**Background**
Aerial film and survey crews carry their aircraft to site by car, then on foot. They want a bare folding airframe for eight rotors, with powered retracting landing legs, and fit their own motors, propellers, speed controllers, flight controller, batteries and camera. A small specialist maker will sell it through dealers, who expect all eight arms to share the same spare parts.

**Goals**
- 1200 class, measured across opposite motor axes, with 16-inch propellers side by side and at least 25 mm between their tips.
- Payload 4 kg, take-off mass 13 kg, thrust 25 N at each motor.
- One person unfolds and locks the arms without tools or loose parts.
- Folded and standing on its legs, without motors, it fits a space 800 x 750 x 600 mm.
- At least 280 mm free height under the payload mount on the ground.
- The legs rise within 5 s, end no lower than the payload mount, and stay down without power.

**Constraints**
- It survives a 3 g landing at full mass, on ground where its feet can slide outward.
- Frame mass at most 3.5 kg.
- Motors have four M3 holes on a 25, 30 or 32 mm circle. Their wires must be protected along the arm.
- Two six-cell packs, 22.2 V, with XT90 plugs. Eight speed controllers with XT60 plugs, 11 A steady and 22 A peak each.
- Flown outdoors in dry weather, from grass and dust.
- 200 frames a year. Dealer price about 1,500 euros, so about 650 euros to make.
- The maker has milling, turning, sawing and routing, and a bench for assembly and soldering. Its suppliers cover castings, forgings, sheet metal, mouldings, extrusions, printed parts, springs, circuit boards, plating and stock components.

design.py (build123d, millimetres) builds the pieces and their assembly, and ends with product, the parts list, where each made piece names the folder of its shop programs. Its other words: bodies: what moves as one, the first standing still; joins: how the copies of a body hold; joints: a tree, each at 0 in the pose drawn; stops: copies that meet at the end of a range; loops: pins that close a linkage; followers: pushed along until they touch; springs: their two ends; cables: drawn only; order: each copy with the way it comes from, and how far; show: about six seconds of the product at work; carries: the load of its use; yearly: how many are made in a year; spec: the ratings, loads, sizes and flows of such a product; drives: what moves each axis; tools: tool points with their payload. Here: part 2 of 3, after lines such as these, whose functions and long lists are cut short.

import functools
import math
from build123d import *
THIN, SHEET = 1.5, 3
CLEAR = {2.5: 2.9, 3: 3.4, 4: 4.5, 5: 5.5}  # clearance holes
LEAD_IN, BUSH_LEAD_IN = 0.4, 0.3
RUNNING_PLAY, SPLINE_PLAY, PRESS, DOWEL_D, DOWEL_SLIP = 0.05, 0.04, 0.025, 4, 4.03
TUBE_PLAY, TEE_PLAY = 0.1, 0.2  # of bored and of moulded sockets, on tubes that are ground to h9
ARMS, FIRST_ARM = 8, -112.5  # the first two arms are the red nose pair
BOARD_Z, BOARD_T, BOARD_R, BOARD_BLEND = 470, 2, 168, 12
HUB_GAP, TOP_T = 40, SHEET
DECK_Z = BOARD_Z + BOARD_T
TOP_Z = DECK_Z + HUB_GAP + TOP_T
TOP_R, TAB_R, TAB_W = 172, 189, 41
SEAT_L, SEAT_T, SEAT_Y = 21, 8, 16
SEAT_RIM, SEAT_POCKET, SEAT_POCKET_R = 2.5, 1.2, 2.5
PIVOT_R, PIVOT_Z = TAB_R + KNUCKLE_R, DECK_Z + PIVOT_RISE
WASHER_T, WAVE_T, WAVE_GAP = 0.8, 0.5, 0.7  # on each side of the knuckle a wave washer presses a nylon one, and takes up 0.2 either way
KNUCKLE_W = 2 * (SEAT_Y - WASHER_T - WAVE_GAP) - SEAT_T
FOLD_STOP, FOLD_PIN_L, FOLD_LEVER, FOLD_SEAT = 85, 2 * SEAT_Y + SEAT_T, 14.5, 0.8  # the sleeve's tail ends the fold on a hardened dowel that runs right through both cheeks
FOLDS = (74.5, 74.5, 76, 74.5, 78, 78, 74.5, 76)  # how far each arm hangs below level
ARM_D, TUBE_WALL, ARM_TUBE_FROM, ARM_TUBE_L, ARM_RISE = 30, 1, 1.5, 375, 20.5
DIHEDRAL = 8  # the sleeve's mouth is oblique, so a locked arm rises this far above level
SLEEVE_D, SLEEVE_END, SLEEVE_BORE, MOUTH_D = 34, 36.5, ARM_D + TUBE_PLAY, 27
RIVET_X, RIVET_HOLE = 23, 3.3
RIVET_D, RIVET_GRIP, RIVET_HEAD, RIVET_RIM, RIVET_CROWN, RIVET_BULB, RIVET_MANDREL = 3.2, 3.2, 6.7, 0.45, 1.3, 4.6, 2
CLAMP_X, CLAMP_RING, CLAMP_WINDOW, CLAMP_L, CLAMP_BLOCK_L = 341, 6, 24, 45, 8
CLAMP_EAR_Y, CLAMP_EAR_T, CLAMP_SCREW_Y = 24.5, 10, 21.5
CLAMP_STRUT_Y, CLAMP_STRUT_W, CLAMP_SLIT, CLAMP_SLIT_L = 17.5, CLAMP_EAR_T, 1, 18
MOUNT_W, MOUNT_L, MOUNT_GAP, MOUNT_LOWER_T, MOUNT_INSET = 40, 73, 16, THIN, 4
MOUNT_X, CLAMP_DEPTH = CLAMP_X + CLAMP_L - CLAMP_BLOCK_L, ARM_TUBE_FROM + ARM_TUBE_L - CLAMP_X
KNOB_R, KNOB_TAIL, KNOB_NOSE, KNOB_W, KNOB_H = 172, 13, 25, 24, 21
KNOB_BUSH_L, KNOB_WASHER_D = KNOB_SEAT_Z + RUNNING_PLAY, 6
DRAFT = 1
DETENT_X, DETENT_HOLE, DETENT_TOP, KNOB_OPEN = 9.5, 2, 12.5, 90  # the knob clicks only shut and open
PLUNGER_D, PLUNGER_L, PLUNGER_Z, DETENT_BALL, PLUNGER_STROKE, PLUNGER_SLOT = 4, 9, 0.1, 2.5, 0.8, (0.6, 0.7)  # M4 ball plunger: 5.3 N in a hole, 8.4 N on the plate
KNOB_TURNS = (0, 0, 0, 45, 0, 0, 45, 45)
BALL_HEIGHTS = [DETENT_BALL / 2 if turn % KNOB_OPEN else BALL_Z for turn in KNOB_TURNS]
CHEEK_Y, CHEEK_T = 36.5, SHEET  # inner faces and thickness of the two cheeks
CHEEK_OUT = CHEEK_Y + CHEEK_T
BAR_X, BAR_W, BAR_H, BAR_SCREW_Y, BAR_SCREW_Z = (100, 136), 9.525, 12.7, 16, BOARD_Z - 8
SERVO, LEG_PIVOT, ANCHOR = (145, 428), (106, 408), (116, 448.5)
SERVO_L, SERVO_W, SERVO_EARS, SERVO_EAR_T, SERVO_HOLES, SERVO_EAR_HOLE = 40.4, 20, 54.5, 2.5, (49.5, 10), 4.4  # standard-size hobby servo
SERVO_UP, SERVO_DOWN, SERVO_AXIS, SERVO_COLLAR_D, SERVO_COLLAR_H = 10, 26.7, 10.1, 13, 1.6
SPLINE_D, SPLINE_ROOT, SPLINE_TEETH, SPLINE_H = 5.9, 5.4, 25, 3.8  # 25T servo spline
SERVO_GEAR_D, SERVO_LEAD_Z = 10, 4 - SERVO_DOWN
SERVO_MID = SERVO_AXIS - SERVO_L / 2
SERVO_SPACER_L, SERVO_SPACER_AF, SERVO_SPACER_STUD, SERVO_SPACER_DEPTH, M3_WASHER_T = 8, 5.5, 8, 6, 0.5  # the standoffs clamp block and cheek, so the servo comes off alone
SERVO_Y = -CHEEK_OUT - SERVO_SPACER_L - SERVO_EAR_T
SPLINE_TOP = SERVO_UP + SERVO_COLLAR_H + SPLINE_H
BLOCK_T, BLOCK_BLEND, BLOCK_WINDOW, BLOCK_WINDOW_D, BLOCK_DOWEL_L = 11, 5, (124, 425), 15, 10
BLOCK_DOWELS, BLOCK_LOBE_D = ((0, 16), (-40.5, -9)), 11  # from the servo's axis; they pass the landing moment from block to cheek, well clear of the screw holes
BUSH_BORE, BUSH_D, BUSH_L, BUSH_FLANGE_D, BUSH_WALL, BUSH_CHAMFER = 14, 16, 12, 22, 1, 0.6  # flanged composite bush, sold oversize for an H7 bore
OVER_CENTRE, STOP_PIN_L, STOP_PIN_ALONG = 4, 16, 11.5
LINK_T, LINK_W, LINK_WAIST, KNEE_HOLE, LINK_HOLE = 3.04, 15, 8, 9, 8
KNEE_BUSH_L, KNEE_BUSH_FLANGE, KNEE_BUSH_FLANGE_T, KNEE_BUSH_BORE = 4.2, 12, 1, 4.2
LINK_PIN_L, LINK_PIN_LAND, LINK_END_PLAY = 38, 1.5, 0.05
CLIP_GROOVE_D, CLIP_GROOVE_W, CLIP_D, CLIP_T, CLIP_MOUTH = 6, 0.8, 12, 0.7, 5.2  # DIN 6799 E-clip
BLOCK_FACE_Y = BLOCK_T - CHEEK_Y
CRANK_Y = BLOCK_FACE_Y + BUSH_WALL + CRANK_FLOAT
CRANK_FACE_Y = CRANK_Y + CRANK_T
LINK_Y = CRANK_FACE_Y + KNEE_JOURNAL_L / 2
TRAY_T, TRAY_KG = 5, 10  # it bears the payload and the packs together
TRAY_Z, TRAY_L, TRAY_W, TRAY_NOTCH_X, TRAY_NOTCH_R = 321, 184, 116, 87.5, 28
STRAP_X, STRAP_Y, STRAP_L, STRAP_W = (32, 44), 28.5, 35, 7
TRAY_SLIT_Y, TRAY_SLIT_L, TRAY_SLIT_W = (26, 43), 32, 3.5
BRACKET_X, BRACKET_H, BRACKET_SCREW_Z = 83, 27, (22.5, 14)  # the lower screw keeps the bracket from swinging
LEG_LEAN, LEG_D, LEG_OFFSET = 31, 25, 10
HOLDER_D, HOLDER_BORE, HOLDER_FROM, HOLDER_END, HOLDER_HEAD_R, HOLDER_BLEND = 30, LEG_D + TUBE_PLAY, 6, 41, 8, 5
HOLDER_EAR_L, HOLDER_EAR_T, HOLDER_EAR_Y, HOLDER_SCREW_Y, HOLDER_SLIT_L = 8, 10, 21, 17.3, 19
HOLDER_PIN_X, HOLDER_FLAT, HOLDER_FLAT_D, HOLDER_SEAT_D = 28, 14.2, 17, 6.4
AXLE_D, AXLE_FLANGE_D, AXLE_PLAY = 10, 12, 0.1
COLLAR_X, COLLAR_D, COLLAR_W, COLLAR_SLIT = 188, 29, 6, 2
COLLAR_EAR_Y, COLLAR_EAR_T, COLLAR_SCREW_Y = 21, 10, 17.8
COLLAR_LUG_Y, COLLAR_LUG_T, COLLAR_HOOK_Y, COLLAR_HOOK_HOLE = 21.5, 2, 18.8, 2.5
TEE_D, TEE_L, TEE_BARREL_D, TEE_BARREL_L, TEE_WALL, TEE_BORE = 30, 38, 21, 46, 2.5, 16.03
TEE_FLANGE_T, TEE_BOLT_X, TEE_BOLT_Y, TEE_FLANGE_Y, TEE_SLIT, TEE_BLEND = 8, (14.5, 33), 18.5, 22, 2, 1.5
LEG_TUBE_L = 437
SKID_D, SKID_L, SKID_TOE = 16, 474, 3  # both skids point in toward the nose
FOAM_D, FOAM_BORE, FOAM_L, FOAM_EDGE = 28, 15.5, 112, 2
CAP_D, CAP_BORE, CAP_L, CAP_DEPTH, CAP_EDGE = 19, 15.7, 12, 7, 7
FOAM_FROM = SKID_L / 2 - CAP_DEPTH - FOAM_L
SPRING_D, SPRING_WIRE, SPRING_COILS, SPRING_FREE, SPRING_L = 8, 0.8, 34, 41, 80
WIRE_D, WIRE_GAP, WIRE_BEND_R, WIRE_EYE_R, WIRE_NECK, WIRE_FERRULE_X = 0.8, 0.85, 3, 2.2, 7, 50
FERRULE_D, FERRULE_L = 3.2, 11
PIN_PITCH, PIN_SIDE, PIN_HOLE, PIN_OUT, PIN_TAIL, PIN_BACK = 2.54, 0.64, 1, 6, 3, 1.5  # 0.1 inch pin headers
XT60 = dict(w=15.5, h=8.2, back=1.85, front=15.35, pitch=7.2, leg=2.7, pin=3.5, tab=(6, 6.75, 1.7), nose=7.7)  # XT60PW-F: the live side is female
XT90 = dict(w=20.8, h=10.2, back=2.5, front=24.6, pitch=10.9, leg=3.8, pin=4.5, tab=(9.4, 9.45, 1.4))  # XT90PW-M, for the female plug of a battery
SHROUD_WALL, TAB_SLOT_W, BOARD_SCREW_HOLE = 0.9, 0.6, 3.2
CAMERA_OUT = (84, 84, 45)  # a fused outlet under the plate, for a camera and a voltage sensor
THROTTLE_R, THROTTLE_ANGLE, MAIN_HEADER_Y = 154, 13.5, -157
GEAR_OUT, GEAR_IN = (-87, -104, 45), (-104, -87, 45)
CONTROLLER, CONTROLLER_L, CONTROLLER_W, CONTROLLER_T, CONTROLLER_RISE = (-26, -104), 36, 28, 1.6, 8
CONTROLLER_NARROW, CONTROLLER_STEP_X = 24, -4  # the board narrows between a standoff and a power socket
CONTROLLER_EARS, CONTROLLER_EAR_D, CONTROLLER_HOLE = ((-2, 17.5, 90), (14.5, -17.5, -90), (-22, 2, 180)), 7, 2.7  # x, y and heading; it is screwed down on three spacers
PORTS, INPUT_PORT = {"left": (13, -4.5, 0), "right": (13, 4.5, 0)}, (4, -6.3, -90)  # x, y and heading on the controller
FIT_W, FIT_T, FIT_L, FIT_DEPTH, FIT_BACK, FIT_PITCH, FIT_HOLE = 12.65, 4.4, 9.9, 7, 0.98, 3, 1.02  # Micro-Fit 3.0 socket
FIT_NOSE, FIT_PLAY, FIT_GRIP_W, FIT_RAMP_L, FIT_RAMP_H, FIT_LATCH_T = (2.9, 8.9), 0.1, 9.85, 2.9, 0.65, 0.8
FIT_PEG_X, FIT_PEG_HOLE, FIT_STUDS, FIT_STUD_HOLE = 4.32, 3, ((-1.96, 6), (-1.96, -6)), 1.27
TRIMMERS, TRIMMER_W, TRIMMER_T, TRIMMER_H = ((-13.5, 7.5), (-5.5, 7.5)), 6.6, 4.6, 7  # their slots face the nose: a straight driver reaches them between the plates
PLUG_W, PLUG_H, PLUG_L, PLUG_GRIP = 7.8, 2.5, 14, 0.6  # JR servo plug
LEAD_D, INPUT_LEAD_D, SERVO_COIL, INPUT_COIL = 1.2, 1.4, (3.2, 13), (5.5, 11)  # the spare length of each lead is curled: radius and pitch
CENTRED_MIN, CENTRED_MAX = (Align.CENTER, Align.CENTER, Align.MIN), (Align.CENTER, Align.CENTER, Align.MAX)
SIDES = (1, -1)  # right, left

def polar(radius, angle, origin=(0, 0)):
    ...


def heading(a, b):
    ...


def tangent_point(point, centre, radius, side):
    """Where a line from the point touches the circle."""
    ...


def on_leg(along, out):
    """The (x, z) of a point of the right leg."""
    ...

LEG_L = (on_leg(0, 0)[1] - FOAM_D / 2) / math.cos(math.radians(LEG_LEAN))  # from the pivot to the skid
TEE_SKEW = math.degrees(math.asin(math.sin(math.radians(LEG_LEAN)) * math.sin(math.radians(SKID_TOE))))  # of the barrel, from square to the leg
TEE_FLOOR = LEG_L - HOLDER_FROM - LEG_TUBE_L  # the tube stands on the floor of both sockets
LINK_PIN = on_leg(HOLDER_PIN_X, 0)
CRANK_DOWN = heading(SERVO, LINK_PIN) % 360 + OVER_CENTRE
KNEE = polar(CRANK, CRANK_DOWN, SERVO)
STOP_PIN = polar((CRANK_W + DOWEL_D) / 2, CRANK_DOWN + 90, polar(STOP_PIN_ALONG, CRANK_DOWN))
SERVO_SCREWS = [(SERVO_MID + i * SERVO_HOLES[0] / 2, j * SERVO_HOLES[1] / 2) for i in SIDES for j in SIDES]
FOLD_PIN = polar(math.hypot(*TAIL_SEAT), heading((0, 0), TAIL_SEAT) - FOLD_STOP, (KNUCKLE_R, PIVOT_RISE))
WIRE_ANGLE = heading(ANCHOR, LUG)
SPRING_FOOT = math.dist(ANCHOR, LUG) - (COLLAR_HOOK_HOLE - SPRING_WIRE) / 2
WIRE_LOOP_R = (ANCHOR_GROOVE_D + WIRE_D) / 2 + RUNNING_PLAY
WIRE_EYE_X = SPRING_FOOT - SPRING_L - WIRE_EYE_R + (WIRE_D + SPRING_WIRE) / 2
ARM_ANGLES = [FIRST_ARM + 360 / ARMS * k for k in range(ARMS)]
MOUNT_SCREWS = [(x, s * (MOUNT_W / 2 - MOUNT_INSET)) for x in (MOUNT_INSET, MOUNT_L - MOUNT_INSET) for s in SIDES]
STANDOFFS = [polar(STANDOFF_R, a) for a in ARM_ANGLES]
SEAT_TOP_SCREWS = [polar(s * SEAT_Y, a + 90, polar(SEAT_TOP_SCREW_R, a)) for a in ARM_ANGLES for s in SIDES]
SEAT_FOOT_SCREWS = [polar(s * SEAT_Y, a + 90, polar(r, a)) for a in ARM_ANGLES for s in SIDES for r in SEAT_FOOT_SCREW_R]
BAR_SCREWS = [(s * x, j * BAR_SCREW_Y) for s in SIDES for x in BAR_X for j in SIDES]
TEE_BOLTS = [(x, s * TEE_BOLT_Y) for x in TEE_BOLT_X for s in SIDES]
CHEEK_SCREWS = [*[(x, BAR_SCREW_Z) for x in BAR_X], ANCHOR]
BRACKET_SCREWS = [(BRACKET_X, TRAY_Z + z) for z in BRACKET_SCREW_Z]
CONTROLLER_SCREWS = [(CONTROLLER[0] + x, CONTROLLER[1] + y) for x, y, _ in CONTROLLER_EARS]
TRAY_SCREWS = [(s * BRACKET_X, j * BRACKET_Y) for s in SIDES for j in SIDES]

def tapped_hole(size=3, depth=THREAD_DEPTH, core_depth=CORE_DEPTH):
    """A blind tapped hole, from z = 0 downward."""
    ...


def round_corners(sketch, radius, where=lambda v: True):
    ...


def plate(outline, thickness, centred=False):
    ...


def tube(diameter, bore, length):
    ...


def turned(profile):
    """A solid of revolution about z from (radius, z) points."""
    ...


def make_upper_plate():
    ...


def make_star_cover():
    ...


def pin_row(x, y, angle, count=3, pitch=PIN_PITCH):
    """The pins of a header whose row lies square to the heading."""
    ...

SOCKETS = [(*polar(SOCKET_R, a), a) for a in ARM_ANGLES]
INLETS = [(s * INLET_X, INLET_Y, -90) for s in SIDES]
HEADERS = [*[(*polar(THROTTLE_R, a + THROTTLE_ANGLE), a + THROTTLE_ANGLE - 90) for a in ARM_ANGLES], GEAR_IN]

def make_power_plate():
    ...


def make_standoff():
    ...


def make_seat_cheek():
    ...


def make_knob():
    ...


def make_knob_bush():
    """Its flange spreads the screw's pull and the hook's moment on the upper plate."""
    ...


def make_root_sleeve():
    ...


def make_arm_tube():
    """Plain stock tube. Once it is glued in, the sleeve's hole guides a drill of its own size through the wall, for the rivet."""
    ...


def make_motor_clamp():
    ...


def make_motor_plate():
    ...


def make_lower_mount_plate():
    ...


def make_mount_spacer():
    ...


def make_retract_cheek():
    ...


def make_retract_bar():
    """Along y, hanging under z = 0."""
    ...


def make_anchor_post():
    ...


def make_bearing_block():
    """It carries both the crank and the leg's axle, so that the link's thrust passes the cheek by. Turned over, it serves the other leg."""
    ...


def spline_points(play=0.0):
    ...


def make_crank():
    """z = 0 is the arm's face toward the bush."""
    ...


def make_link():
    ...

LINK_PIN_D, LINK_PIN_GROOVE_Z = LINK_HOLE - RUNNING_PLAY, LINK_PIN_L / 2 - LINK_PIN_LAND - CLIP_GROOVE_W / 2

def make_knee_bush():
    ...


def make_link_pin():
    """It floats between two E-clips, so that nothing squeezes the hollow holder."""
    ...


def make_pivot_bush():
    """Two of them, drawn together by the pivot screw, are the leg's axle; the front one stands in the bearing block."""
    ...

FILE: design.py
@functools.cache
def tray_outline():
    with BuildSketch() as outline:
        Rectangle(TRAY_L, TRAY_W)
        with Locations(*[(s * (TRAY_NOTCH_X + TRAY_NOTCH_R), 0) for s in SIDES]):
            SlotCenterToCenter(2 * TRAY_NOTCH_R, 2 * TRAY_NOTCH_R, mode=Mode.SUBTRACT)
        round_corners(outline, 3, lambda v: abs(v.X) > TRAY_L / 2 - 0.01)
        with Locations(*[(s * x, j * STRAP_Y) for x in STRAP_X for s in SIDES for j in SIDES]):
            RectangleRounded(STRAP_W, STRAP_L, 2.5, mode=Mode.SUBTRACT)
        with Locations(*[(0, s * y) for y in TRAY_SLIT_Y for s in SIDES]):
            SlotOverall(TRAY_SLIT_L, TRAY_SLIT_W, mode=Mode.SUBTRACT)
        with Locations(*TRAY_SCREWS):
            Circle(CLEAR[3] / 2, mode=Mode.SUBTRACT)
    return outline.sketch


def make_battery_tray():
    return plate(tray_outline(), TRAY_T)


def make_tray_bracket():
    hole = tapped_hole()
    with BuildPart() as bracket:
        Box(BAR_W, BAR_W, BRACKET_H, align=CENTRED_MIN)
        with Locations(Rot(180, 0, 0)):
            add(hole, mode=Mode.SUBTRACT)
        with Locations(*[Location((0, 0, z), (90, 0, 0)) for z in BRACKET_SCREW_Z]):
            Hole(CLEAR[3] / 2)
    return bracket.part


# ---------------------------------------------------------------- leg


@functools.cache
def holder_section():
    """Across the leg: the socket, and the rib from which the clamp's ear is cut."""
    with BuildSketch() as section:
        Circle(HOLDER_D / 2)
        Rectangle(HOLDER_EAR_Y + 1, HOLDER_EAR_T, align=(Align.MIN, Align.CENTER))
        round_corners(section, HOLDER_BLEND, lambda v: 1 < v.X < HOLDER_D / 2)
    return section.sketch


@functools.cache
def holder_side():
    radius, head, ear_x = HOLDER_D / 2, (0, LEG_OFFSET), HOLDER_END - HOLDER_EAR_L
    corner, neck = (HOLDER_FROM - 3, -radius - 0.1), (HOLDER_FROM + 8, radius + 0.1)
    start, end = tangent_point(corner, head, HOLDER_HEAD_R, -1), tangent_point(neck, head, HOLDER_HEAD_R, 1)
    with BuildSketch() as side:
        with BuildLine():
            Polyline(start, corner, (HOLDER_END, corner[1]), (HOLDER_END, HOLDER_EAR_Y), (ear_x, HOLDER_EAR_Y), (ear_x - 5, neck[1]), neck, end)
            ThreePointArc(end, polar(HOLDER_HEAD_R, 135, head), start)
        make_face()
        round_corners(side, HOLDER_BLEND, lambda v: abs(v.Y - neck[1]) < 0.01)
        round_corners(side, 2.5, lambda v: abs(v.Y - HOLDER_EAR_Y) < 0.01)
    return side.sketch


def make_leg_holder():
    section, side, bore = holder_section(), holder_side(), HOLDER_BORE / 2
    socket = turned([(0, HOLDER_FROM), (bore, HOLDER_FROM), (bore, HOLDER_END - LEAD_IN), (bore + LEAD_IN, HOLDER_END), (0, HOLDER_END)])
    with BuildPart() as holder:
        with BuildSketch(Plane.YZ.offset(HOLDER_FROM)):
            add(section)
        extrude(amount=HOLDER_END - HOLDER_FROM)
        with Locations((HOLDER_FROM, 0)):
            Box(HOLDER_D, 2 * HOLDER_D, HOLDER_D, align=(Align.MAX, Align.CENTER, Align.CENTER))
        extrude(side, amount=HOLDER_D, both=True, mode=Mode.INTERSECT)
        with Locations(Rot(0, 90, 0)):
            add(socket, mode=Mode.SUBTRACT)
        with Locations((0, LEG_OFFSET)):
            Hole(AXLE_D / 2)
        with Locations((HOLDER_PIN_X, 0)):
            Hole(LINK_HOLE / 2)
        with Locations(*[(HOLDER_PIN_X, 0, s * (HOLDER_FLAT + 1)) for s in SIDES]):
            Cylinder(HOLDER_FLAT_D / 2, 2, mode=Mode.SUBTRACT)
        with Locations((HOLDER_END, 0)):
            Box(2 * HOLDER_SLIT_L, HOLDER_D, CLAMP_SLIT, align=(Align.CENTER, Align.MIN, Align.CENTER), mode=Mode.SUBTRACT)
        with Locations((HOLDER_END - HOLDER_EAR_L / 2, HOLDER_SCREW_Y)):
            Hole(3 / 2)
            Cylinder(CLEAR[3] / 2, HOLDER_D, align=CENTRED_MIN, mode=Mode.SUBTRACT)
            with Locations((0, 0, HOLDER_EAR_T / 2)):
                Cylinder(HOLDER_SEAT_D / 2, HOLDER_D, align=CENTRED_MIN, mode=Mode.SUBTRACT)
    return holder.part


def make_leg_tube():
    """Plain stock tube. Once it is clamped, the holder's hole guides drill and reamer of its own size through both walls, for the link pin."""
    with BuildPart() as leg:
        Cylinder(LEG_D / 2, LEG_TUBE_L, align=CENTRED_MIN)
        Hole(LEG_D / 2 - TUBE_WALL)
        with Locations(Location((0, 0, HOLDER_PIN_X - HOLDER_FROM), (0, 90, 0))):
            Hole(LINK_HOLE / 2)
    return leg.part


@functools.cache
def collar_outline():
    """The spring's lug points to +y, the clamp's ears to -y."""
    with BuildSketch() as outline:
        Circle(COLLAR_D / 2)
        Rectangle(COLLAR_LUG_T, COLLAR_LUG_Y, align=(Align.CENTER, Align.MIN))
        Rectangle(COLLAR_EAR_T, COLLAR_EAR_Y, align=(Align.CENTER, Align.MAX))
        round_corners(outline, SEAT_POCKET_R, lambda v: abs(math.hypot(v.X, v.Y) - COLLAR_D / 2) < 0.01 and abs(v.Y) > 1)
    return outline.sketch


def make_collar():
    outline = collar_outline()
    with BuildPart() as collar:
        extrude(outline, amount=COLLAR_W / 2, both=True)
        Hole(HOLDER_BORE / 2)
        Box(COLLAR_SLIT, 2 * COLLAR_EAR_Y, 2 * COLLAR_W, align=(Align.CENTER, Align.MAX, Align.CENTER), mode=Mode.SUBTRACT)
        with Locations(Location((0, COLLAR_HOOK_Y, 0), (0, 90, 0))):
            Hole(COLLAR_HOOK_HOLE / 2)
        with Locations(Location((0, -COLLAR_SCREW_Y, 0), (0, 90, 0))):
            Hole(2.5 / 2)
            Cylinder(CLEAR[2.5] / 2, COLLAR_EAR_T, align=CENTRED_MIN, mode=Mode.SUBTRACT)
    return collar.part


def drafted_half_round(diameter, x0, x1, y0, y1, turn):
    """Half a cylinder on the parting plane, whose ends lean in by the draft."""
    with BuildPart(mode=Mode.PRIVATE) as half:
        with BuildSketch():
            with Locations(((x0 + x1) / 2, (y0 + y1) / 2)):
                Rectangle(x1 - x0, y1 - y0)
        extrude(amount=diameter, taper=DRAFT)
        Cylinder(diameter / 2, 4 * TEE_BARREL_L, rotation=turn, mode=Mode.INTERSECT)
    return half.part


def tee_blank():
    """The leg rises along x; the skid lies along y, turned by the skew."""
    far = TEE_BARREL_L
    socket = drafted_half_round(TEE_D, TEE_FLOOR - TEE_WALL, TEE_L, -far, far, (0, 90, 0))
    barrel = drafted_half_round(TEE_BARREL_D, -far, far, -TEE_BARREL_L / 2, TEE_BARREL_L / 2, (90, 0, 0))
    with BuildPart(mode=Mode.PRIVATE) as blank:
        with BuildSketch():
            with Locations(((TEE_L - 1) / 2, 0)):
                RectangleRounded(TEE_L - 1, 2 * TEE_FLANGE_Y, 3.5)
        extrude(amount=TEE_FLANGE_T / 2, taper=DRAFT)
        add(socket)
        with Locations(Rot(0, 0, TEE_SKEW)):
            add(barrel)
        fillet([edge for edge in blank.edges() if edge.bounding_box().min.Z > TEE_FLANGE_T / 2 - 0.01 and edge.is_interior], TEE_BLEND)
        mirror(about=Plane.XY)
    return blank.part


def tee_socket(reach):
    """The leg tube's room with its lead-in, and the slit that runs from its mouth down into the skid's bore."""
    radius, mouth = (LEG_D + TEE_PLAY) / 2, TEE_SLIT / 2 + reach * math.tan(math.radians(DRAFT / 2))
    socket = turned([(0, TEE_FLOOR), (radius, TEE_FLOOR), (radius, TEE_L - 3 * LEAD_IN), (radius + 2 * LEAD_IN, TEE_L + LEAD_IN), (radius + 2 * LEAD_IN, reach), (0, reach)])
    with BuildPart(mode=Mode.PRIVATE) as room:
        with Locations(Rot(0, 90, 0)):
            add(socket)
        with BuildSketch(Plane.XZ):
            Polygon((0, -TEE_SLIT / 2), (reach, -mouth), (reach, mouth), (0, TEE_SLIT / 2), align=None)
        extrude(amount=TEE_BARREL_L / 2 + 3, both=True)
    return room.part


def tee_body():
    """All but the skid's bore."""
    blank, socket = tee_blank(), tee_socket(TEE_L + 1)
    with BuildPart() as body:
        add(blank)
        add(socket, mode=Mode.SUBTRACT)
        with Locations(*TEE_BOLTS):
            Hole(CLEAR[2.5] / 2)
    return body.part


TEE_MOUTHS = [Rot(0, 0, TEE_SKEW) * Rot(90 * s, 0, 0) * Pos(0, 0, TEE_BARREL_L / 2) for s in SIDES]  # z out of the front and the rear end


def make_tee():
    body = tee_body()
    with BuildPart() as tee:
        add(body)
        with Locations(*TEE_MOUTHS):
            CounterSinkHole(TEE_BORE / 2, TEE_BORE / 2 + LEAD_IN, TEE_BARREL_L / 2, counter_sink_angle=90)
    return tee.part


def make_skid_tube():
    return tube(SKID_D, SKID_D - 2 * TUBE_WALL, SKID_L)


def make_foam_sleeve():
    with BuildPart() as foam:
        Cylinder(FOAM_D / 2, FOAM_L, align=CENTRED_MIN)
        chamfer(foam.edges().filter_by(GeomType.CIRCLE), FOAM_EDGE)
        Hole(FOAM_BORE / 2)
    return foam.part


def make_skid_cap():
    with BuildPart() as cap:
        Cylinder(CAP_D / 2, CAP_L, align=CENTRED_MIN)
        fillet(cap.edges().group_by(Axis.Z)[-1], CAP_EDGE)
        Cylinder(CAP_BORE / 2, CAP_DEPTH, align=CENTRED_MIN, mode=Mode.SUBTRACT)
    return cap.part


def make_leg_spring():
    # The room that its coils and two hooks take
    return tube(SPRING_D, SPRING_D - 2 * SPRING_WIRE, SPRING_L)


def teardrop(radius, neck):
    """An eye whose two legs run together at the neck, as (bend, radius, feed) moves; positive bends turn left."""
    rise = WIRE_GAP / 2 + WIRE_BEND_R
    straight = math.sqrt(neck**2 + rise**2 - (radius + WIRE_BEND_R) ** 2)
    spread = math.degrees(math.atan2(radius + WIRE_BEND_R, straight) - math.atan2(rise, neck))
    return [(spread, WIRE_BEND_R, straight), (-180 - 2 * spread, radius, straight), (spread, WIRE_BEND_R)]


def wire_moves():
    """The wire link from the end of its upper tail: (angle, radius, the feed that follows). It starts at WIRE_START toward -x."""
    *loop, to_shank = teardrop(WIRE_LOOP_R, WIRE_NECK)
    *eye, to_tail = teardrop(WIRE_EYE_R, WIRE_NECK)
    return [(0, 0, WIRE_START[0] - WIRE_NECK), *loop, (*to_shank, WIRE_EYE_X - 2 * WIRE_NECK), *eye, (*to_tail, FERRULE_L + 1)]


WIRE_START = (WIRE_FERRULE_X + FERRULE_L + 0.5, -WIRE_GAP / 2)
FERRULE_X = (WIRE_FERRULE_X, WIRE_EYE_X - WIRE_NECK - FERRULE_L - 0.5)


def make_wire_link():
    """The upper loop is centred on the origin, the spring's eye lies along +x."""
    at, way = WIRE_START, 180
    with BuildPart() as link:
        with BuildLine() as path:
            for angle, radius, feed in wire_moves():
                if angle:
                    turn = math.copysign(90, angle)
                    centre = polar(radius, way + turn, at)
                    end = polar(radius, way - turn + angle, centre)
                    ThreePointArc(at, polar(radius, way - turn + angle / 2, centre), end)
                    at, way = end, way + angle
                Line(at, at := polar(feed, way, at))
        with BuildSketch(Plane(origin=WIRE_START, z_dir=(-1, 0, 0))):
            Circle(WIRE_D / 2)
        sweep(path=path.wire())
    return link.part


# ---------------------------------------------------------------- controller


def controller_outline():
    slope = (CONTROLLER_W - CONTROLLER_NARROW) / 2
    side = [(-CONTROLLER_L / 2, CONTROLLER_NARROW / 2), (CONTROLLER_STEP_X - slope, CONTROLLER_NARROW / 2), (CONTROLLER_STEP_X, CONTROLLER_W / 2), (CONTROLLER_L / 2, CONTROLLER_W / 2)]
    with BuildSketch() as outline:
        Polygon(*[(x, -y) for x, y in side], *reversed(side), align=None)
        round_corners(outline, 1.5, lambda v: v.X < -CONTROLLER_L / 4 or v.Y > 0 and v.X > 0)
        with Locations(*[Location(polar(-CONTROLLER_EAR_D / 2, a, (x, y)), a) for x, y, a in CONTROLLER_EARS]):
            SlotCenterToCenter(CONTROLLER_EAR_D, CONTROLLER_EAR_D)
    return outline.sketch


def make_controller():
    outline = controller_outline()
    with BuildPart() as board:
        extrude(outline, amount=CONTROLLER_T)
        with Locations(*[pin for port in PORTS.values() for pin in pin_row(*port)]):
            Hole(PIN_HOLE / 2)
        with Locations(*pin_row(*INPUT_PORT, pitch=FIT_PITCH)):
            Hole(FIT_HOLE / 2)
        with Locations(polar(FIT_PEG_X, INPUT_PORT[2], INPUT_PORT)):
            Hole(FIT_PEG_HOLE / 2)
        with Locations(*[ear[:2] for ear in CONTROLLER_EARS]):
            Hole(CONTROLLER_HOLE / 2)
    return board.part


# ---------------------------------------------------------------- bought parts

SOCKET_HEADS = {2.5: (4.5, 2), 3: (5.5, 2.5), 4: (7, 3), 5: (8.5, 4)}  # ISO 4762: head, key
BUTTON_HEADS = {2.5: (4.7, 1.4, 1.5), 3: (5.7, 1.65, 2), 4: (7.6, 2.2, 2.5)}  # ISO 7380: head, height, key
LOCK_NUTS = {2.5: (5, 2, 2.75), 3: (5.5, 2.4, 4), 4: (7, 3.2, 5), 5: (8, 4.7, 6.2)}  # ISO 10511: across flats, hexagon, height


@functools.cache
def make_screw(size, length, button=False):
    head, height, key = BUTTON_HEADS[size] if button else (SOCKET_HEADS[size][0], size, SOCKET_HEADS[size][1])
    with BuildPart() as screw:
        with BuildSketch(Plane.XZ):
            with BuildLine():
                Polyline((0.3 * head if button else head / 2 - 0.25, height), (0, height), (0, -length), (0.4 * size, -length), (size / 2, 0.1 * size - length), (size / 2, 0), (head / 2, 0), (head / 2, 0.15 * height if button else height - 0.25))
                if button:
                    RadiusArc((head / 2, 0.15 * height), (0.3 * head, height), -0.55 * head)
                else:
                    Line((head / 2, height - 0.25), (head / 2 - 0.25, height))
            make_face()
        revolve(axis=Axis.Z)
        with BuildSketch(Plane.XY.offset(height)):
            RegularPolygon(key / 2, 6, major_radius=False)
        extrude(amount=-0.55 * height, mode=Mode.SUBTRACT)
    return screw.part


@functools.cache
def make_lock_nut(size):
    flats, hexagon, height = LOCK_NUTS[size]
    with BuildPart() as nut:
        with BuildSketch():
            RegularPolygon(flats / 2, 6, major_radius=False)
        extrude(amount=hexagon)
        with Locations((0, 0, hexagon)):
            Cone(0.47 * flats, 0.4 * flats, height - hexagon, align=CENTRED_MIN)
        Hole(size / 2)
    return nut.part


def make_ball():
    with BuildPart() as ball:
        Sphere(DETENT_BALL / 2)
    return ball.part


def make_plunger():
    """Its nose is at z = 0 and its slot on top; the spring inside is left out."""
    radius, (slot_w, slot_depth) = DETENT_BALL / 2, PLUNGER_SLOT
    lip = 0.12 * radius
    mouth = math.sqrt(radius**2 - (radius - PLUNGER_STROKE - lip) ** 2) + 0.02
    with BuildPart() as body:
        Cylinder(PLUNGER_D / 2, PLUNGER_L, align=CENTRED_MIN)
        chamfer(body.edges().filter_by(GeomType.CIRCLE), BUSH_LEAD_IN)
        Cylinder(mouth, lip, align=CENTRED_MIN, mode=Mode.SUBTRACT)
        with Locations((0, 0, lip)):
            Cylinder(radius + RUNNING_PLAY, 0.6 * PLUNGER_L, align=CENTRED_MIN, mode=Mode.SUBTRACT)
        with Locations((0, 0, PLUNGER_L)):
            Box(2 * PLUNGER_D, slot_w, slot_depth, align=CENTRED_MAX, mode=Mode.SUBTRACT)
    return body.part


def make_dowel(length):
    with BuildPart() as pin:
        Cylinder(DOWEL_D / 2, length, align=CENTRED_MIN)
        chamfer(pin.edges().filter_by(GeomType.CIRCLE), BUSH_LEAD_IN)
    return pin.part


def make_servo_spacer():
    """A hexagon standoff on z = 0, its stud downward."""
    with BuildPart() as spacer:
        with BuildSketch():
            RegularPolygon(SERVO_SPACER_AF / 2, 6, major_radius=False, rotation=30)
        extrude(amount=SERVO_SPACER_L)
        Cylinder(3 / 2, SERVO_SPACER_STUD, align=CENTRED_MAX)
        chamfer(spacer.edges().group_by(Axis.Z)[0], BUSH_LEAD_IN)
        with Locations((0, 0, SERVO_SPACER_L)):
            Hole(3 / 2, SERVO_SPACER_DEPTH)
    return spacer.part


def make_crank_bush():
    """The flange's underside lies on z = 0."""
    bore, outside, foot = BUSH_BORE / 2, BUSH_D / 2, BUSH_WALL - BUSH_L
    return turned([(bore, foot), (outside - BUSH_CHAMFER / 3, foot), (outside, foot + BUSH_CHAMFER), (outside, 0), (BUSH_FLANGE_D / 2, 0), (BUSH_FLANGE_D / 2, BUSH_WALL), (bore + BUSH_WALL / 2, BUSH_WALL), (bore, BUSH_WALL / 2)])


def make_clip():
    """Its mouth is toward +x."""
    with BuildPart() as clip:
        with BuildSketch():
            Circle(CLIP_D / 2)
            Circle(CLIP_GROOVE_D / 2, mode=Mode.SUBTRACT)
            Rectangle(CLIP_D, CLIP_MOUTH, align=(Align.MIN, Align.CENTER), mode=Mode.SUBTRACT)
        extrude(amount=CLIP_T)
    return clip.part


def make_rivet_body():
    """A 3.2 x 6 blind rivet as set."""
    bore, back = RIVET_MANDREL / 2, -RIVET_GRIP
    with BuildPart() as body:
        with BuildSketch(Plane.XZ):
            with BuildLine():
                Polyline((RIVET_HEAD / 2, RIVET_RIM), (RIVET_HEAD / 2, 0), (RIVET_D / 2, 0), (RIVET_D / 2, back))
                Spline((RIVET_D / 2, back), (RIVET_BULB / 2, back - 0.4 * RIVET_D), (0.54 * RIVET_D, back - RIVET_D), tangents=((1, 0), (-0.2, -1)))
                Polyline((0.54 * RIVET_D, back - RIVET_D), (bore, back - RIVET_D), (bore, RIVET_CROWN))
                ThreePointArc((bore, RIVET_CROWN), (0.32 * RIVET_HEAD, RIVET_RIM + 0.72 * (RIVET_CROWN - RIVET_RIM)), (RIVET_HEAD / 2, RIVET_RIM))
            make_face()
        revolve(axis=Axis.Z)
    return body.part


def make_rivet_mandrel():
    top, tail = 0.3 * RIVET_CROWN, -RIVET_GRIP - RIVET_D
    with BuildPart() as mandrel:
        with Locations((0, 0, (top + tail) / 2)):
            Cylinder(RIVET_MANDREL / 2, top - tail)
        with Locations((0, 0, tail - 0.2 * RIVET_D)):
            Cylinder(0.46 * RIVET_D, 0.4 * RIVET_D)
        fillet(mandrel.edges().group_by(Axis.Z)[0], 0.25 * RIVET_D)
    return mandrel.part


def make_ferrule():
    with BuildPart() as ferrule:
        Cylinder(FERRULE_D / 2, FERRULE_L, align=CENTRED_MIN)
        with BuildSketch():
            SlotCenterToCenter(WIRE_GAP, WIRE_D)
        extrude(amount=FERRULE_L, mode=Mode.SUBTRACT)
    return ferrule.part


def make_servo_case():
    with BuildPart() as case:
        with Locations((SERVO_MID, 0, -SERVO_DOWN)):
            Box(SERVO_L, SERVO_W, SERVO_UP + SERVO_DOWN, align=CENTRED_MIN)
        fillet(case.edges().filter_by(Axis.Z), 1)
        for z in (4.9, -17.5):  # seams between lid, middle and floor
            with BuildSketch(Plane.XY.offset(z)):
                with Locations((SERVO_MID, 0)):
                    Rectangle(SERVO_L + 1, SERVO_W + 1)
                    RectangleRounded(SERVO_L - 0.5, SERVO_W - 0.5, 1, mode=Mode.SUBTRACT)
            extrude(amount=0.25, mode=Mode.SUBTRACT)
        with BuildSketch():
            with Locations((SERVO_MID, 0)):
                RectangleRounded(SERVO_EARS, SERVO_W, 1.6)
            with Locations(*SERVO_SCREWS):
                Circle(SERVO_EAR_HOLE / 2, mode=Mode.SUBTRACT)
        extrude(amount=SERVO_EAR_T)
        with Locations((0, 0, SERVO_UP)):
            Cylinder(SERVO_COLLAR_D / 2, SERVO_COLLAR_H, align=CENTRED_MIN)
            with Locations((-SERVO_COLLAR_D / 2 - 1.5, 0)):
                Cylinder(SERVO_GEAR_D / 2, SERVO_COLLAR_H, align=CENTRED_MIN)
        with Locations((0, 0, SERVO_UP + SERVO_COLLAR_H)):
            Hole(SPLINE_D / 2 + 0.05, 2)
        with Locations((SERVO_MID, 0, -SERVO_DOWN)):
            with GridLocations(SERVO_L - 5.5, SERVO_W - 5.5, 2, 2):  # the case's four cross-head screws in their wells
                Cylinder(1.9, 1.2, align=CENTRED_MIN, mode=Mode.SUBTRACT)
                Cone(1.2, 1.6, 1.2, align=CENTRED_MIN)
                for turn in (0, 90):
                    Box(1.8, 0.4, 0.8, rotation=(0, 0, turn), align=CENTRED_MIN, mode=Mode.SUBTRACT)
        with Locations((SERVO_AXIS, 0, SERVO_LEAD_Z)):  # the lead comes out here
            Box(3, 3 * LEAD_D + 0.9, LEAD_D + 0.7, mode=Mode.SUBTRACT)
    return case.part


def make_servo_output():
    low = SERVO_UP + SERVO_COLLAR_H
    with BuildPart() as output:
        with Locations((0, 0, low - 2)):
            Cylinder(SPLINE_D / 2, 2.3, align=CENTRED_MIN)
        with BuildSketch(Plane.XY.offset(low + 0.3)):
            Polygon(*spline_points(), align=None)
        extrude(amount=SPLINE_H - 0.3)
        with Locations((0, 0, SPLINE_TOP)):
            Hole(3 / 2, SPLINE_H + 1.5)
    return output.part


def make_power_socket(kind):
    """It lies on the board at z = 0 with its mouth toward +x; its two legs and two tabs go down through the board. A female has a nose with sunk contacts, a male has pins in a shroud."""
    w, h, nose = kind["w"], kind["h"], kind.get("nose", 0)
    with BuildPart() as socket:
        with BuildSketch(Plane.YZ.offset(-kind["back"])) as shell:
            Rectangle(w, h, align=(Align.CENTER, Align.MIN))
            chamfer([v for v in shell.vertices() if v.X > 0], h / 3.5)  # the key
        extrude(amount=kind["back"] + kind["front"] - nose)
        with BuildSketch(Plane.YZ.offset(kind["front"])):
            add(shell.sketch_local)
            offset(amount=-SHROUD_WALL, kind=Kind.INTERSECTION)
            with Locations(*[(s * kind["pitch"] / 2, h / 2) for s in SIDES]):
                Circle(kind["pin"] / 2, mode=Mode.SUBTRACT)
        extrude(amount=-(nose or kind["front"] / 2), mode=Mode.ADD if nose else Mode.SUBTRACT)
        with Locations(*[(0, s * kind["pitch"] / 2, 1) for s in SIDES]):
            Cylinder(kind["leg"] / 2 - 0.1, BOARD_T + 1.8, align=CENTRED_MAX)
        with Locations(*[(kind["tab"][0], s * kind["tab"][1], 0.5) for s in SIDES]):
            Box(kind["tab"][2] - TAB_SLOT_W, TAB_SLOT_W - 0.2, BOARD_T + 1.3, align=CENTRED_MAX)
    return socket.part


def make_header(columns=1):
    """Three pins along y in each column, standing on the board at z = 0."""
    with BuildPart() as header:
        Box(columns * PIN_PITCH, 3 * PIN_PITCH, PIN_PITCH, align=CENTRED_MIN)
        with Locations((0, 0, -PIN_TAIL)):
            with GridLocations(PIN_PITCH, PIN_PITCH, columns, 3):
                Box(PIN_SIDE, PIN_SIDE, PIN_TAIL + PIN_PITCH + PIN_OUT, align=CENTRED_MIN)
    return header.part


def make_angled_header():
    with BuildPart() as header:
        with Locations((PIN_BACK + PIN_PITCH / 2, 0)):
            Box(PIN_PITCH, 3 * PIN_PITCH, PIN_PITCH, align=CENTRED_MIN)
        with GridLocations(0, PIN_PITCH, 1, 3):
            with Locations((0, 0, (PIN_PITCH + PIN_SIDE) / 2)):
                Box(PIN_SIDE, PIN_SIDE, PIN_TAIL + (PIN_PITCH + PIN_SIDE) / 2, align=CENTRED_MAX)
                Box(PIN_BACK + PIN_PITCH + PIN_OUT, PIN_SIDE, PIN_SIDE, align=(Align.MIN, Align.CENTER, Align.MAX))
    return header.part


def make_plug():
    """Its face is at z = 0 and its lead leaves along +z; two chamfers key it."""
    with BuildPart() as plug:
        with BuildSketch() as body:
            Rectangle(PLUG_H, PLUG_W)
            chamfer([v for v in body.vertices() if v.X < 0], 0.5)
        extrude(amount=PLUG_L)
        with GridLocations(0, PIN_PITCH, 1, 3):
            Box(PLUG_GRIP, PLUG_GRIP, PIN_OUT + 0.5, align=CENTRED_MIN, mode=Mode.SUBTRACT)
    return plug.part


def fit_nose(play=0):
    """The section of a Micro-Fit plug's nose; two chamfers key it."""
    with BuildSketch() as nose:
        Rectangle(FIT_NOSE[0] + play, FIT_NOSE[1] + play)
        chamfer([v for v in nose.vertices() if v.X < 0], 0.7)
    return nose.sketch


def fit_shell():
    """A Micro-Fit socket with its mouth up and the latch's ramp toward +x."""
    room, floor = fit_nose(FIT_PLAY), FIT_L - FIT_DEPTH
    with BuildPart(mode=Mode.PRIVATE) as shell:
        Box(FIT_T, FIT_W, FIT_L, align=CENTRED_MIN)
        with BuildSketch(Plane.XY.offset(floor)):
            add(room)
        extrude(amount=FIT_DEPTH, mode=Mode.SUBTRACT)
        with Locations(*[(x, y, floor) for x, y in pin_row(0, 0, 0, pitch=FIT_PITCH)]):
            Box(PIN_SIDE, PIN_SIDE, PIN_OUT, align=CENTRED_MIN)
        with BuildSketch(Plane.XZ):
            Polygon((FIT_T / 2, FIT_L), (FIT_T / 2, FIT_L - FIT_RAMP_L), (FIT_T / 2 + FIT_RAMP_H, FIT_L - FIT_RAMP_L), align=None)
        extrude(amount=FIT_PITCH / 2, both=True)
    return shell.part


FIT_LYING = Plane((-FIT_BACK, 0, FIT_T / 2), x_dir=(0, 0, 1), z_dir=(1, 0, 0)).location


def make_fit_socket(lying=False):
    """It stands or lies on the board at z = 0; three tails and its pegs go down through the board."""
    shell, (pegs, peg_hole) = fit_shell(), (((FIT_PEG_X, 0),), FIT_PEG_HOLE) if lying else (FIT_STUDS, FIT_STUD_HOLE)
    with BuildPart() as socket:
        with Locations(FIT_LYING if lying else Location()):
            add(shell)
        with Locations(*pin_row(0, 0, 0, pitch=FIT_PITCH)):
            Box(PIN_SIDE, PIN_SIDE, PIN_TAIL, align=CENTRED_MAX)
        with Locations(*pegs):
            Cylinder((peg_hole - FIT_PLAY) / 2, PIN_TAIL, align=CENTRED_MAX)
    return socket.part


def make_fit_plug():
    """Its face is at z = 0 and its lead leaves along +z; the latch's barb drops behind the socket's ramp."""
    nose, wall, catch = fit_nose(), FIT_T / 2, FIT_DEPTH - FIT_RAMP_L - FIT_PLAY
    under, barb = wall + FIT_RAMP_H + FIT_PLAY, wall + FIT_PLAY
    with BuildPart() as plug:
        extrude(nose, amount=FIT_DEPTH, dir=(0, 0, 1))
        with Locations((0, 0, FIT_DEPTH)):
            Box(FIT_T, FIT_GRIP_W, PLUG_L - FIT_DEPTH, align=CENTRED_MIN)
        with BuildSketch(Plane.XZ):
            Polygon((wall, PLUG_L), (wall, PLUG_L - 2), (under, PLUG_L - 2), (under, catch), (barb, catch), (under, catch - 2), (under + FIT_LATCH_T, catch - 2), (under + FIT_LATCH_T, PLUG_L), align=None)
        extrude(amount=FIT_PITCH / 2, both=True)
        with Locations(*pin_row(0, 0, 0, pitch=FIT_PITCH)):
            Box(PLUG_GRIP, PLUG_GRIP, PIN_OUT + 0.5, align=CENTRED_MIN, mode=Mode.SUBTRACT)
    return plug.part

def make_trimmer():
    """It stands on the board at z = 0 and is set from -y."""
    with BuildPart() as trimmer:
        Box(TRIMMER_W, TRIMMER_T, TRIMMER_H, align=CENTRED_MIN)
        with Locations(Location((0, -TRIMMER_T / 2, TRIMMER_H - TRIMMER_W / 2 + 0.3), (90, 0, 0))):
            Cylinder(TRIMMER_W / 3, 1.2)
            Box(TRIMMER_W / 2, 0.7, 0.6, align=CENTRED_MIN, mode=Mode.SUBTRACT)
    return trimmer.part


# ---------------------------------------------------------------- places

FLIP, ALONG_X = Rot(180, 0, 0), Rot(0, 90, 0)
STATIONS = [Rot(0, 0, a) for a in ARM_ANGLES]
ARM_PLACES = [at * Pos(PIVOT_R, 0, PIVOT_Z) * Rot(0, fold, 0) for at, fold in zip(STATIONS, FOLDS)]
HINGES = [at * Pos(PIVOT_R, 0, PIVOT_Z) * Rot(-90, 0, 0) for at in STATIONS]  # z along the pivot screw, toward its head
MOUNTS = [at * Pos(MOUNT_X, 0, ARM_RISE) for at in ARM_PLACES]
AXLES = [at * Pos(KNOB_R, 0, TOP_Z) for at in STATIONS]
KNOBS = [at * Rot(0, 0, turn) for at, turn in zip(AXLES, KNOB_TURNS)]
SEAT_OUT = SEAT_Y + SEAT_T / 2
CONTROLLER_AT = Pos(*CONTROLLER, DECK_Z + CONTROLLER_RISE)


def across(side, point, y=0, angle=0, way=1):
    """A place in a retract: z runs along y (way 1) or against it, and x lies at the angle above outboard."""
    x, z = polar(1, angle)
    return Plane((side * point[0], y, point[1]), x_dir=(side * x, 0, z), z_dir=(0, way, 0)).location


def on_servo(side, y, spot=(0, 0), way=1):
    return across(side, (SERVO[0] + spot[0], SERVO[1] + spot[1]), y, way=way)


def flat(x, y, angle, z):
    return Pos(x, y, z) * Rot(0, 0, angle)


LEGS = [across(s, on_leg(0, 0), 0, LEG_LEAN - 90, -s) for s in SIDES]
SKID_ENDS = [Pos(s * on_leg(LEG_L, 0)[0], 0, FOAM_D / 2) * Rot(0, 0, -s * SKID_TOE) * Rot(-90 * j, 0, 0) for s in SIDES for j in SIDES]  # z toward the rear end, then the front end
LEG_UPS = [Vector(-s * math.sin(math.radians(LEG_LEAN)), 0, math.cos(math.radians(LEG_LEAN))) for s in SIDES]
TEES = [Plane(rear.position, x_dir=up, z_dir=up.cross(Plane(rear).z_dir)).location for up, rear in zip(LEG_UPS, SKID_ENDS[::2])]
TEE_FACES = [TEES[0], TEES[1] * FLIP]  # z inboard
COLLARS = [at * Plane((COLLAR_X, 0, 0), x_dir=(0, 0, s), z_dir=(-s, 0, 0)).location for at, s in zip(LEGS, SIDES)]
WIRES = [across(s, ANCHOR, 0, WIRE_ANGLE, -s) for s in SIDES]
LINK_PINS = [across(s, LINK_PIN, HOLDER_FLAT + LINK_END_PLAY + CLIP_GROOVE_W / 2 - LINK_PIN_GROOVE_Z, LEG_LEAN) for s in SIDES]
OUTLETS = [*[flat(*place, DECK_Z) for place in SOCKETS], flat(*CAMERA_OUT, BOARD_Z) * FLIP]
PORT_PLACES = [CONTROLLER_AT * flat(*port, CONTROLLER_T) for port in PORTS.values()]
PLUG_PLACES = [at * Pos(PIN_BACK + PIN_PITCH, 0, PIN_PITCH / 2) * ALONG_X for at in PORT_PLACES]
INPUT_AT, GEAR_OUT_AT = CONTROLLER_AT * flat(*INPUT_PORT, CONTROLLER_T), flat(*GEAR_OUT, DECK_Z)
FIT_PLUG_PLACES = [at * Pos(0, 0, FIT_L - FIT_DEPTH) for at in (INPUT_AT * FIT_LYING, GEAR_OUT_AT)]

if __name__ == "__main__":
    seat_cheek, standoff, knob, knob_bush, plunger, ball = make_seat_cheek(), make_standoff(), make_knob(), make_knob_bush(), make_plunger(), make_ball()
    fold_pin, block_dowel = make_dowel(FOLD_PIN_L), make_dowel(BLOCK_DOWEL_L)
    sleeve, arm_tube, rivet, mandrel, clamp = make_root_sleeve(), make_arm_tube(), make_rivet_body(), make_rivet_mandrel(), make_motor_clamp()
    motor_plate, lower_plate, spacer = make_motor_plate(), make_lower_mount_plate(), make_mount_spacer()
    cheek, bar, anchor, block, stop_pin, bracket = make_retract_cheek(), make_retract_bar(), make_anchor_post(), make_bearing_block(), make_dowel(STOP_PIN_L), make_tray_bracket()
    servo, output, crank, link, knee_bush, pivot_bush = make_servo_case(), make_servo_output(), make_crank(), make_link(), make_knee_bush(), make_pivot_bush()
    holder, leg_tube, collar, tee, skid, foam, cap = make_leg_holder(), make_leg_tube(), make_collar(), make_tee(), make_skid_tube(), make_foam_sleeve(), make_skid_cap()
    spring, wire, ferrule = make_leg_spring(), make_wire_link(), make_ferrule()
    socket, inlet, header, port, plug, trimmer = make_power_socket(XT60), make_power_socket(XT90), make_header(), make_angled_header(), make_plug(), make_trimmer()
    crank_bush, link_pin, clip, servo_spacer = make_crank_bush(), make_link_pin(), make_clip(), make_servo_spacer()
    nylon_washer, washer_3, washer_5, washer_8 = tube(9, 4.3, WASHER_T), tube(7, 3.2, M3_WASHER_T), tube(10, 5.3, 1), tube(16, 8.4, 1.6)
    wave_washer, small_washer, controller_spacer = tube(9, 4.3, WAVE_T), tube(KNOB_WASHER_D, 3.2, M3_WASHER_T), tube(5, CONTROLLER_HOLE, CONTROLLER_RISE)
    fit_plug, button_3x8, button_3x10 = make_fit_plug(), make_screw(3, 8, True), make_screw(3, 10, True)
    assembly = Compound(children=[
        Pos(0, 0, BOARD_Z) * make_power_plate(),  # Power plate-1
        Pos(0, 0, TOP_Z - TOP_T) * make_upper_plate(),  # Upper plate-1
        Pos(0, 0, TOP_Z) * make_star_cover(),  # Star cover-1
        *[Pos(x, y, DECK_Z) * standoff for x, y in STANDOFFS],  # Standoff
        *[at * Pos(TAB_R, s * SEAT_Y, DECK_Z) * Rot(90, 0, 0) * seat_cheek for at in STATIONS for s in SIDES],  # Seat cheek
        *[at * Pos(TAB_R + FOLD_PIN[0], FOLD_PIN_L / 2, DECK_Z + FOLD_PIN[1]) * Rot(90, 0, 0) * fold_pin for at in STATIONS],  # Fold pin
        *[Pos(x, y, BOARD_Z) * FLIP * button_3x8 for x, y in STANDOFFS + SEAT_FOOT_SCREWS],  # Lower hub screw
        *[Pos(x, y, TOP_Z) * button_3x8 for x, y in SEAT_TOP_SCREWS],  # Upper hub screw
        *[Pos(x, y, TOP_Z + THIN) * button_3x10 for x, y in STANDOFFS],  # Cover screw
        *[at * knob for at in KNOBS],  # Knob
        *[at * knob_bush for at in AXLES],  # Knob bush
        *[at * Pos(0, 0, KNOB_BUSH_L) * small_washer for at in AXLES],  # Knob washer
        *[at * Pos(0, 0, KNOB_BUSH_L + M3_WASHER_T) * make_screw(3, 20) for at in AXLES],  # Knob screw
        *[at * Pos(0, 0, -TOP_T) * FLIP * washer_3 for at in AXLES],  # Knob nut washer
        *[at * Pos(0, 0, -TOP_T - M3_WASHER_T) * FLIP * make_lock_nut(3) for at in AXLES],  # Knob nut
        *[at * Pos(-DETENT_X, 0, z) * ball for at, z in zip(KNOBS, BALL_HEIGHTS)],  # Detent ball
        *[at * Pos(-DETENT_X, 0, PLUNGER_Z) * plunger for at in KNOBS],  # Detent plunger
        *[at * Pos(0, 0, SEAT_OUT) * make_screw(4, 50) for at in HINGES],  # Arm pivot screw
        *[at * Pos(0, 0, -SEAT_OUT) * FLIP * make_lock_nut(4) for at in HINGES],  # Arm pivot nut
        *[at * Pos(0, 0, s * (KNUCKLE_W + WASHER_T) / 2 - WASHER_T / 2) * nylon_washer for at in HINGES for s in SIDES],  # Friction washer
        *[at * Pos(0, 0, s * (KNUCKLE_W / 2 + WASHER_T + WAVE_GAP / 2) - WAVE_T / 2) * wave_washer for at in HINGES for s in SIDES],  # Wave washer
        *[at * sleeve for at in ARM_PLACES[:2]],  # Nose sleeve
        *[at * sleeve for at in ARM_PLACES[2:]],  # Root sleeve
        *[at * Pos(ARM_TUBE_FROM, 0, ARM_RISE) * ALONG_X * arm_tube for at in ARM_PLACES],  # Arm tube
        *[at * Pos(RIVET_X, 0, ARM_RISE + SLEEVE_D / 2) * rivet for at in ARM_PLACES],  # Rivet
        *[at * Pos(RIVET_X, 0, ARM_RISE + SLEEVE_D / 2) * mandrel for at in ARM_PLACES],  # Rivet mandrel
        *[at * Pos(CLAMP_X, 0, ARM_RISE) * clamp for at in ARM_PLACES[:2]],  # Nose clamp
        *[at * Pos(CLAMP_X, 0, ARM_RISE) * clamp for at in ARM_PLACES[2:]],  # Motor clamp
        *[at * Pos(CLAMP_X + CLAMP_RING / 2, s * CLAMP_SCREW_Y, ARM_RISE + CLAMP_EAR_T / 2) * make_screw(2.5, 10) for at in ARM_PLACES for s in SIDES],  # Clamp screw
        *[at * Pos(0, 0, MOUNT_GAP / 2) * motor_plate for at in MOUNTS],  # Motor plate
        *[at * Pos(0, 0, -MOUNT_GAP / 2 - MOUNT_LOWER_T) * lower_plate for at in MOUNTS],  # Lower mount plate
        *[at * Pos(x, y, -MOUNT_GAP / 2) * spacer for at in MOUNTS for x, y in MOUNT_SCREWS[2:]],  # Mount spacer
        *[at * Pos(x, y, MOUNT_GAP / 2 + SHEET) * button_3x10 for at in MOUNTS for x, y in MOUNT_SCREWS],  # Motor plate screw
        *[at * Pos(x, y, -MOUNT_GAP / 2 - MOUNT_LOWER_T) * FLIP * button_3x8 for at in MOUNTS for x, y in MOUNT_SCREWS],  # Lower plate screw
        *[across(s, SERVO, -j * (CHEEK_Y + CHEEK_T / 2), 0, -s) * cheek for s in SIDES for j in SIDES],  # Retract cheek
        *[Pos(s * x, 0, BOARD_Z) * bar for s in SIDES for x in BAR_X],  # Retract bar
        *[Pos(x, y, DECK_Z) * button_3x8 for x, y in BAR_SCREWS],  # Bar screw
        *[across(s, ANCHOR, -CHEEK_Y) * anchor for s in SIDES],  # Anchor post
        *[across(s, point, -j * CHEEK_OUT, 0, -j) * button_3x8 for s in SIDES for j in SIDES for point in CHEEK_SCREWS],  # Cheek screw
        *[on_servo(s, SERVO_Y) * servo for s in SIDES],  # Servo case
        *[across(s, SERVO, SERVO_Y, CRANK_DOWN) * output for s in SIDES],  # Servo output
        *[on_servo(s, SERVO_Y, spot, -1) * washer_3 for s in SIDES for spot in SERVO_SCREWS],  # Servo washer
        *[on_servo(s, -CHEEK_OUT, spot, -1) * servo_spacer for s in SIDES for spot in SERVO_SCREWS],  # Servo spacer
        *[on_servo(s, SERVO_Y - M3_WASHER_T, spot, -1) * button_3x8 for s in SIDES for spot in SERVO_SCREWS],  # Servo screw
        *[across(s, SERVO, BLOCK_T / 2 - CHEEK_Y, 0, -s) * block for s in SIDES],  # Bearing block
        *[on_servo(s, -CHEEK_Y, STOP_PIN) * stop_pin for s in SIDES],  # Stop pin
        *[on_servo(s, -CHEEK_OUT, spot) * block_dowel for s in SIDES for spot in BLOCK_DOWELS],  # Block dowel
        *[on_servo(s, BLOCK_FACE_Y) * crank_bush for s in SIDES],  # Crank bush
        *[across(s, SERVO, CRANK_Y, CRANK_DOWN) * crank for s in SIDES],  # Crank
        *[on_servo(s, SERVO_Y + SPLINE_TOP) * washer_3 for s in SIDES],  # Spline washer
        *[on_servo(s, SERVO_Y + SPLINE_TOP + M3_WASHER_T) * make_screw(3, 5, True) for s in SIDES],  # Spline screw
        *[across(s, KNEE, CRANK_FACE_Y + KNEE_BUSH_L, 0, -1) * knee_bush for s in SIDES],  # Knee bush
        *[across(s, KNEE, CRANK_FACE_Y + KNEE_BUSH_L) * make_screw(4, 8, True) for s in SIDES],  # Knee screw
        *[across(s, KNEE, LINK_Y, heading(KNEE, LINK_PIN)) * link for s in SIDES],  # Link
        *[across(s, LINK_PIN, -HOLDER_FLAT, 0, -1) * washer_8 for s in SIDES],  # Link washer
        *[at * link_pin for at in LINK_PINS],  # Link pin
        *[at * Pos(0, 0, j * LINK_PIN_GROOVE_Z - CLIP_T / 2) * clip for at in LINK_PINS for j in SIDES],  # Link clip
        *[across(s, LEG_PIVOT, -j * CHEEK_Y, 0, j) * pivot_bush for s in SIDES for j in SIDES],  # Pivot bush
        *[across(s, LEG_PIVOT, -j * CHEEK_OUT, 0, -j) * washer_5 for s in SIDES for j in SIDES],  # Leg pivot washer
        *[across(s, LEG_PIVOT, -CHEEK_OUT - 1, 0, -1) * make_screw(5, 90) for s in SIDES],  # Leg pivot screw
        *[across(s, LEG_PIVOT, CHEEK_OUT + 1) * make_lock_nut(5) for s in SIDES],  # Leg pivot nut
        *[at * holder for at in LEGS],  # Leg holder
        *[at * Pos(HOLDER_END - HOLDER_EAR_L / 2, HOLDER_SCREW_Y, HOLDER_EAR_T / 2) * make_screw(3, 10) for at in LEGS],  # Holder screw
        *[at * Pos(HOLDER_FROM, 0, 0) * ALONG_X * leg_tube for at in LEGS],  # Leg tube
        *[at * collar for at in COLLARS],  # Collar
        *[at * Pos(COLLAR_EAR_T / 2, -COLLAR_SCREW_Y, 0) * ALONG_X * make_screw(2.5, 10) for at in COLLARS],  # Collar screw
        *[at * tee for at in TEES],  # Tee
        *[at * Pos(x, y, TEE_FLANGE_T / 2) * make_screw(2.5, 12) for at in TEE_FACES for x, y in TEE_BOLTS],  # Tee screw
        *[at * Pos(x, y, -TEE_FLANGE_T / 2) * FLIP * make_lock_nut(2.5) for at in TEE_FACES for x, y in TEE_BOLTS],  # Tee nut
        *[at * Pos(0, 0, -SKID_L / 2) * skid for at in SKID_ENDS[::2]],  # Skid tube
        *[at * Pos(0, 0, FOAM_FROM) * foam for at in SKID_ENDS],  # Foam sleeve
        *[at * Pos(0, 0, SKID_L / 2 - CAP_DEPTH) * cap for at in SKID_ENDS],  # Skid cap
        *[at * wire for at in WIRES],  # Wire link
        *[at * Pos(x, 0, 0) * ALONG_X * Rot(0, 0, 90) * ferrule for at in WIRES for x in FERRULE_X],  # Ferrule
        *[at * Pos(SPRING_FOOT - SPRING_L, 0, 0) * ALONG_X * spring for at in WIRES],  # Leg spring
        Pos(0, 0, TRAY_Z - TRAY_T) * make_battery_tray(),  # Battery tray-1
        *[Pos(x, y, TRAY_Z) * bracket for x, y in TRAY_SCREWS],  # Tray bracket
        *[Pos(x, y, TRAY_Z - TRAY_T) * FLIP * button_3x10 for x, y in TRAY_SCREWS],  # Tray screw
        *[across(s, point, j * (CHEEK_OUT + BAR_W), 0, j) * make_screw(3, 20) for s in SIDES for point in BRACKET_SCREWS for j in SIDES],  # Bracket screw
        *[across(s, point, j * CHEEK_Y, 0, -j) * make_lock_nut(3) for s in SIDES for point in BRACKET_SCREWS for j in SIDES],  # Bracket nut
        *[at * socket for at in OUTLETS],  # Power socket
        *[flat(*place, BOARD_Z) * FLIP * inlet for place in INLETS],  # Battery inlet
        *[flat(*place, DECK_Z) * header for place in HEADERS],  # Signal header
        Pos(0, MAIN_HEADER_Y, DECK_Z) * make_header(ARMS),  # Main header-1
        *[Pos(x, y, DECK_Z) * controller_spacer for x, y in CONTROLLER_SCREWS],  # Controller spacer
        *[Pos(x, y, DECK_Z + CONTROLLER_RISE + CONTROLLER_T) * make_screw(2.5, 16) for x, y in CONTROLLER_SCREWS],  # Controller screw
        *[Pos(x, y, BOARD_Z) * FLIP * make_lock_nut(2.5) for x, y in CONTROLLER_SCREWS],  # Controller nut
        CONTROLLER_AT * make_controller(),  # Controller-1
        *[at * port for at in PORT_PLACES],  # Controller port
        *[CONTROLLER_AT * Pos(x, y, CONTROLLER_T) * trimmer for x, y in TRIMMERS],  # Trimmer
        *[at * plug for at in PLUG_PLACES],  # Servo plug
        INPUT_AT * make_fit_socket(lying=True),  # Input socket-1
        GEAR_OUT_AT * make_fit_socket(),  # Gear socket-1
        *[at * fit_plug for at in FIT_PLUG_PLACES],  # Input plug
    ])


# ---------------------------------------------------------------- product


def named(piece, unit=0, each=1):
    """The copies of a piece that belong to one arm or leg."""
    return [f"{piece}-{unit * each + n + 1}" for n in range(each)]


def every(piece, count):
    return named(piece, 0, count)


def point(at, x=0, y=0, z=0):
    return [round(v, 3) for v in (at * Pos(x, y, z)).position]


def way(at, x=0, y=0, z=0):
    return [round(v, 6) for v in (at * Pos(x, y, z)).position - at.position]


def put(copies, direction, travel):
    return {"put": copies, "from": list(direction), "travel": travel}


UP, DOWN, FRONT, REAR = (0, 0, 1), (0, 0, -1), (0, -1, 0), (0, 1, 0)
LEG_NAMES = ("right", "left")
SLEEVES = every("Nose sleeve", 2) + every("Root sleeve", ARMS - 2)
CLAMPS = every("Nose clamp", 2) + every("Motor clamp", ARMS - 2)
LATCHES_OPEN = {f"latch {k + 1}": KNOB_OPEN - turn for k, turn in enumerate(KNOB_TURNS)}
LATCHES_SHUT = {f"latch {k + 1}": -turn for k, turn in enumerate(KNOB_TURNS)}
ARMS_RAISED = {f"fold {k + 1}": fold + DIHEDRAL for k, fold in enumerate(FOLDS)}
bodies, joins, joints, stops, loops, followers, springs, drives = {"hub": []}, [], [], [], [], [], [], []
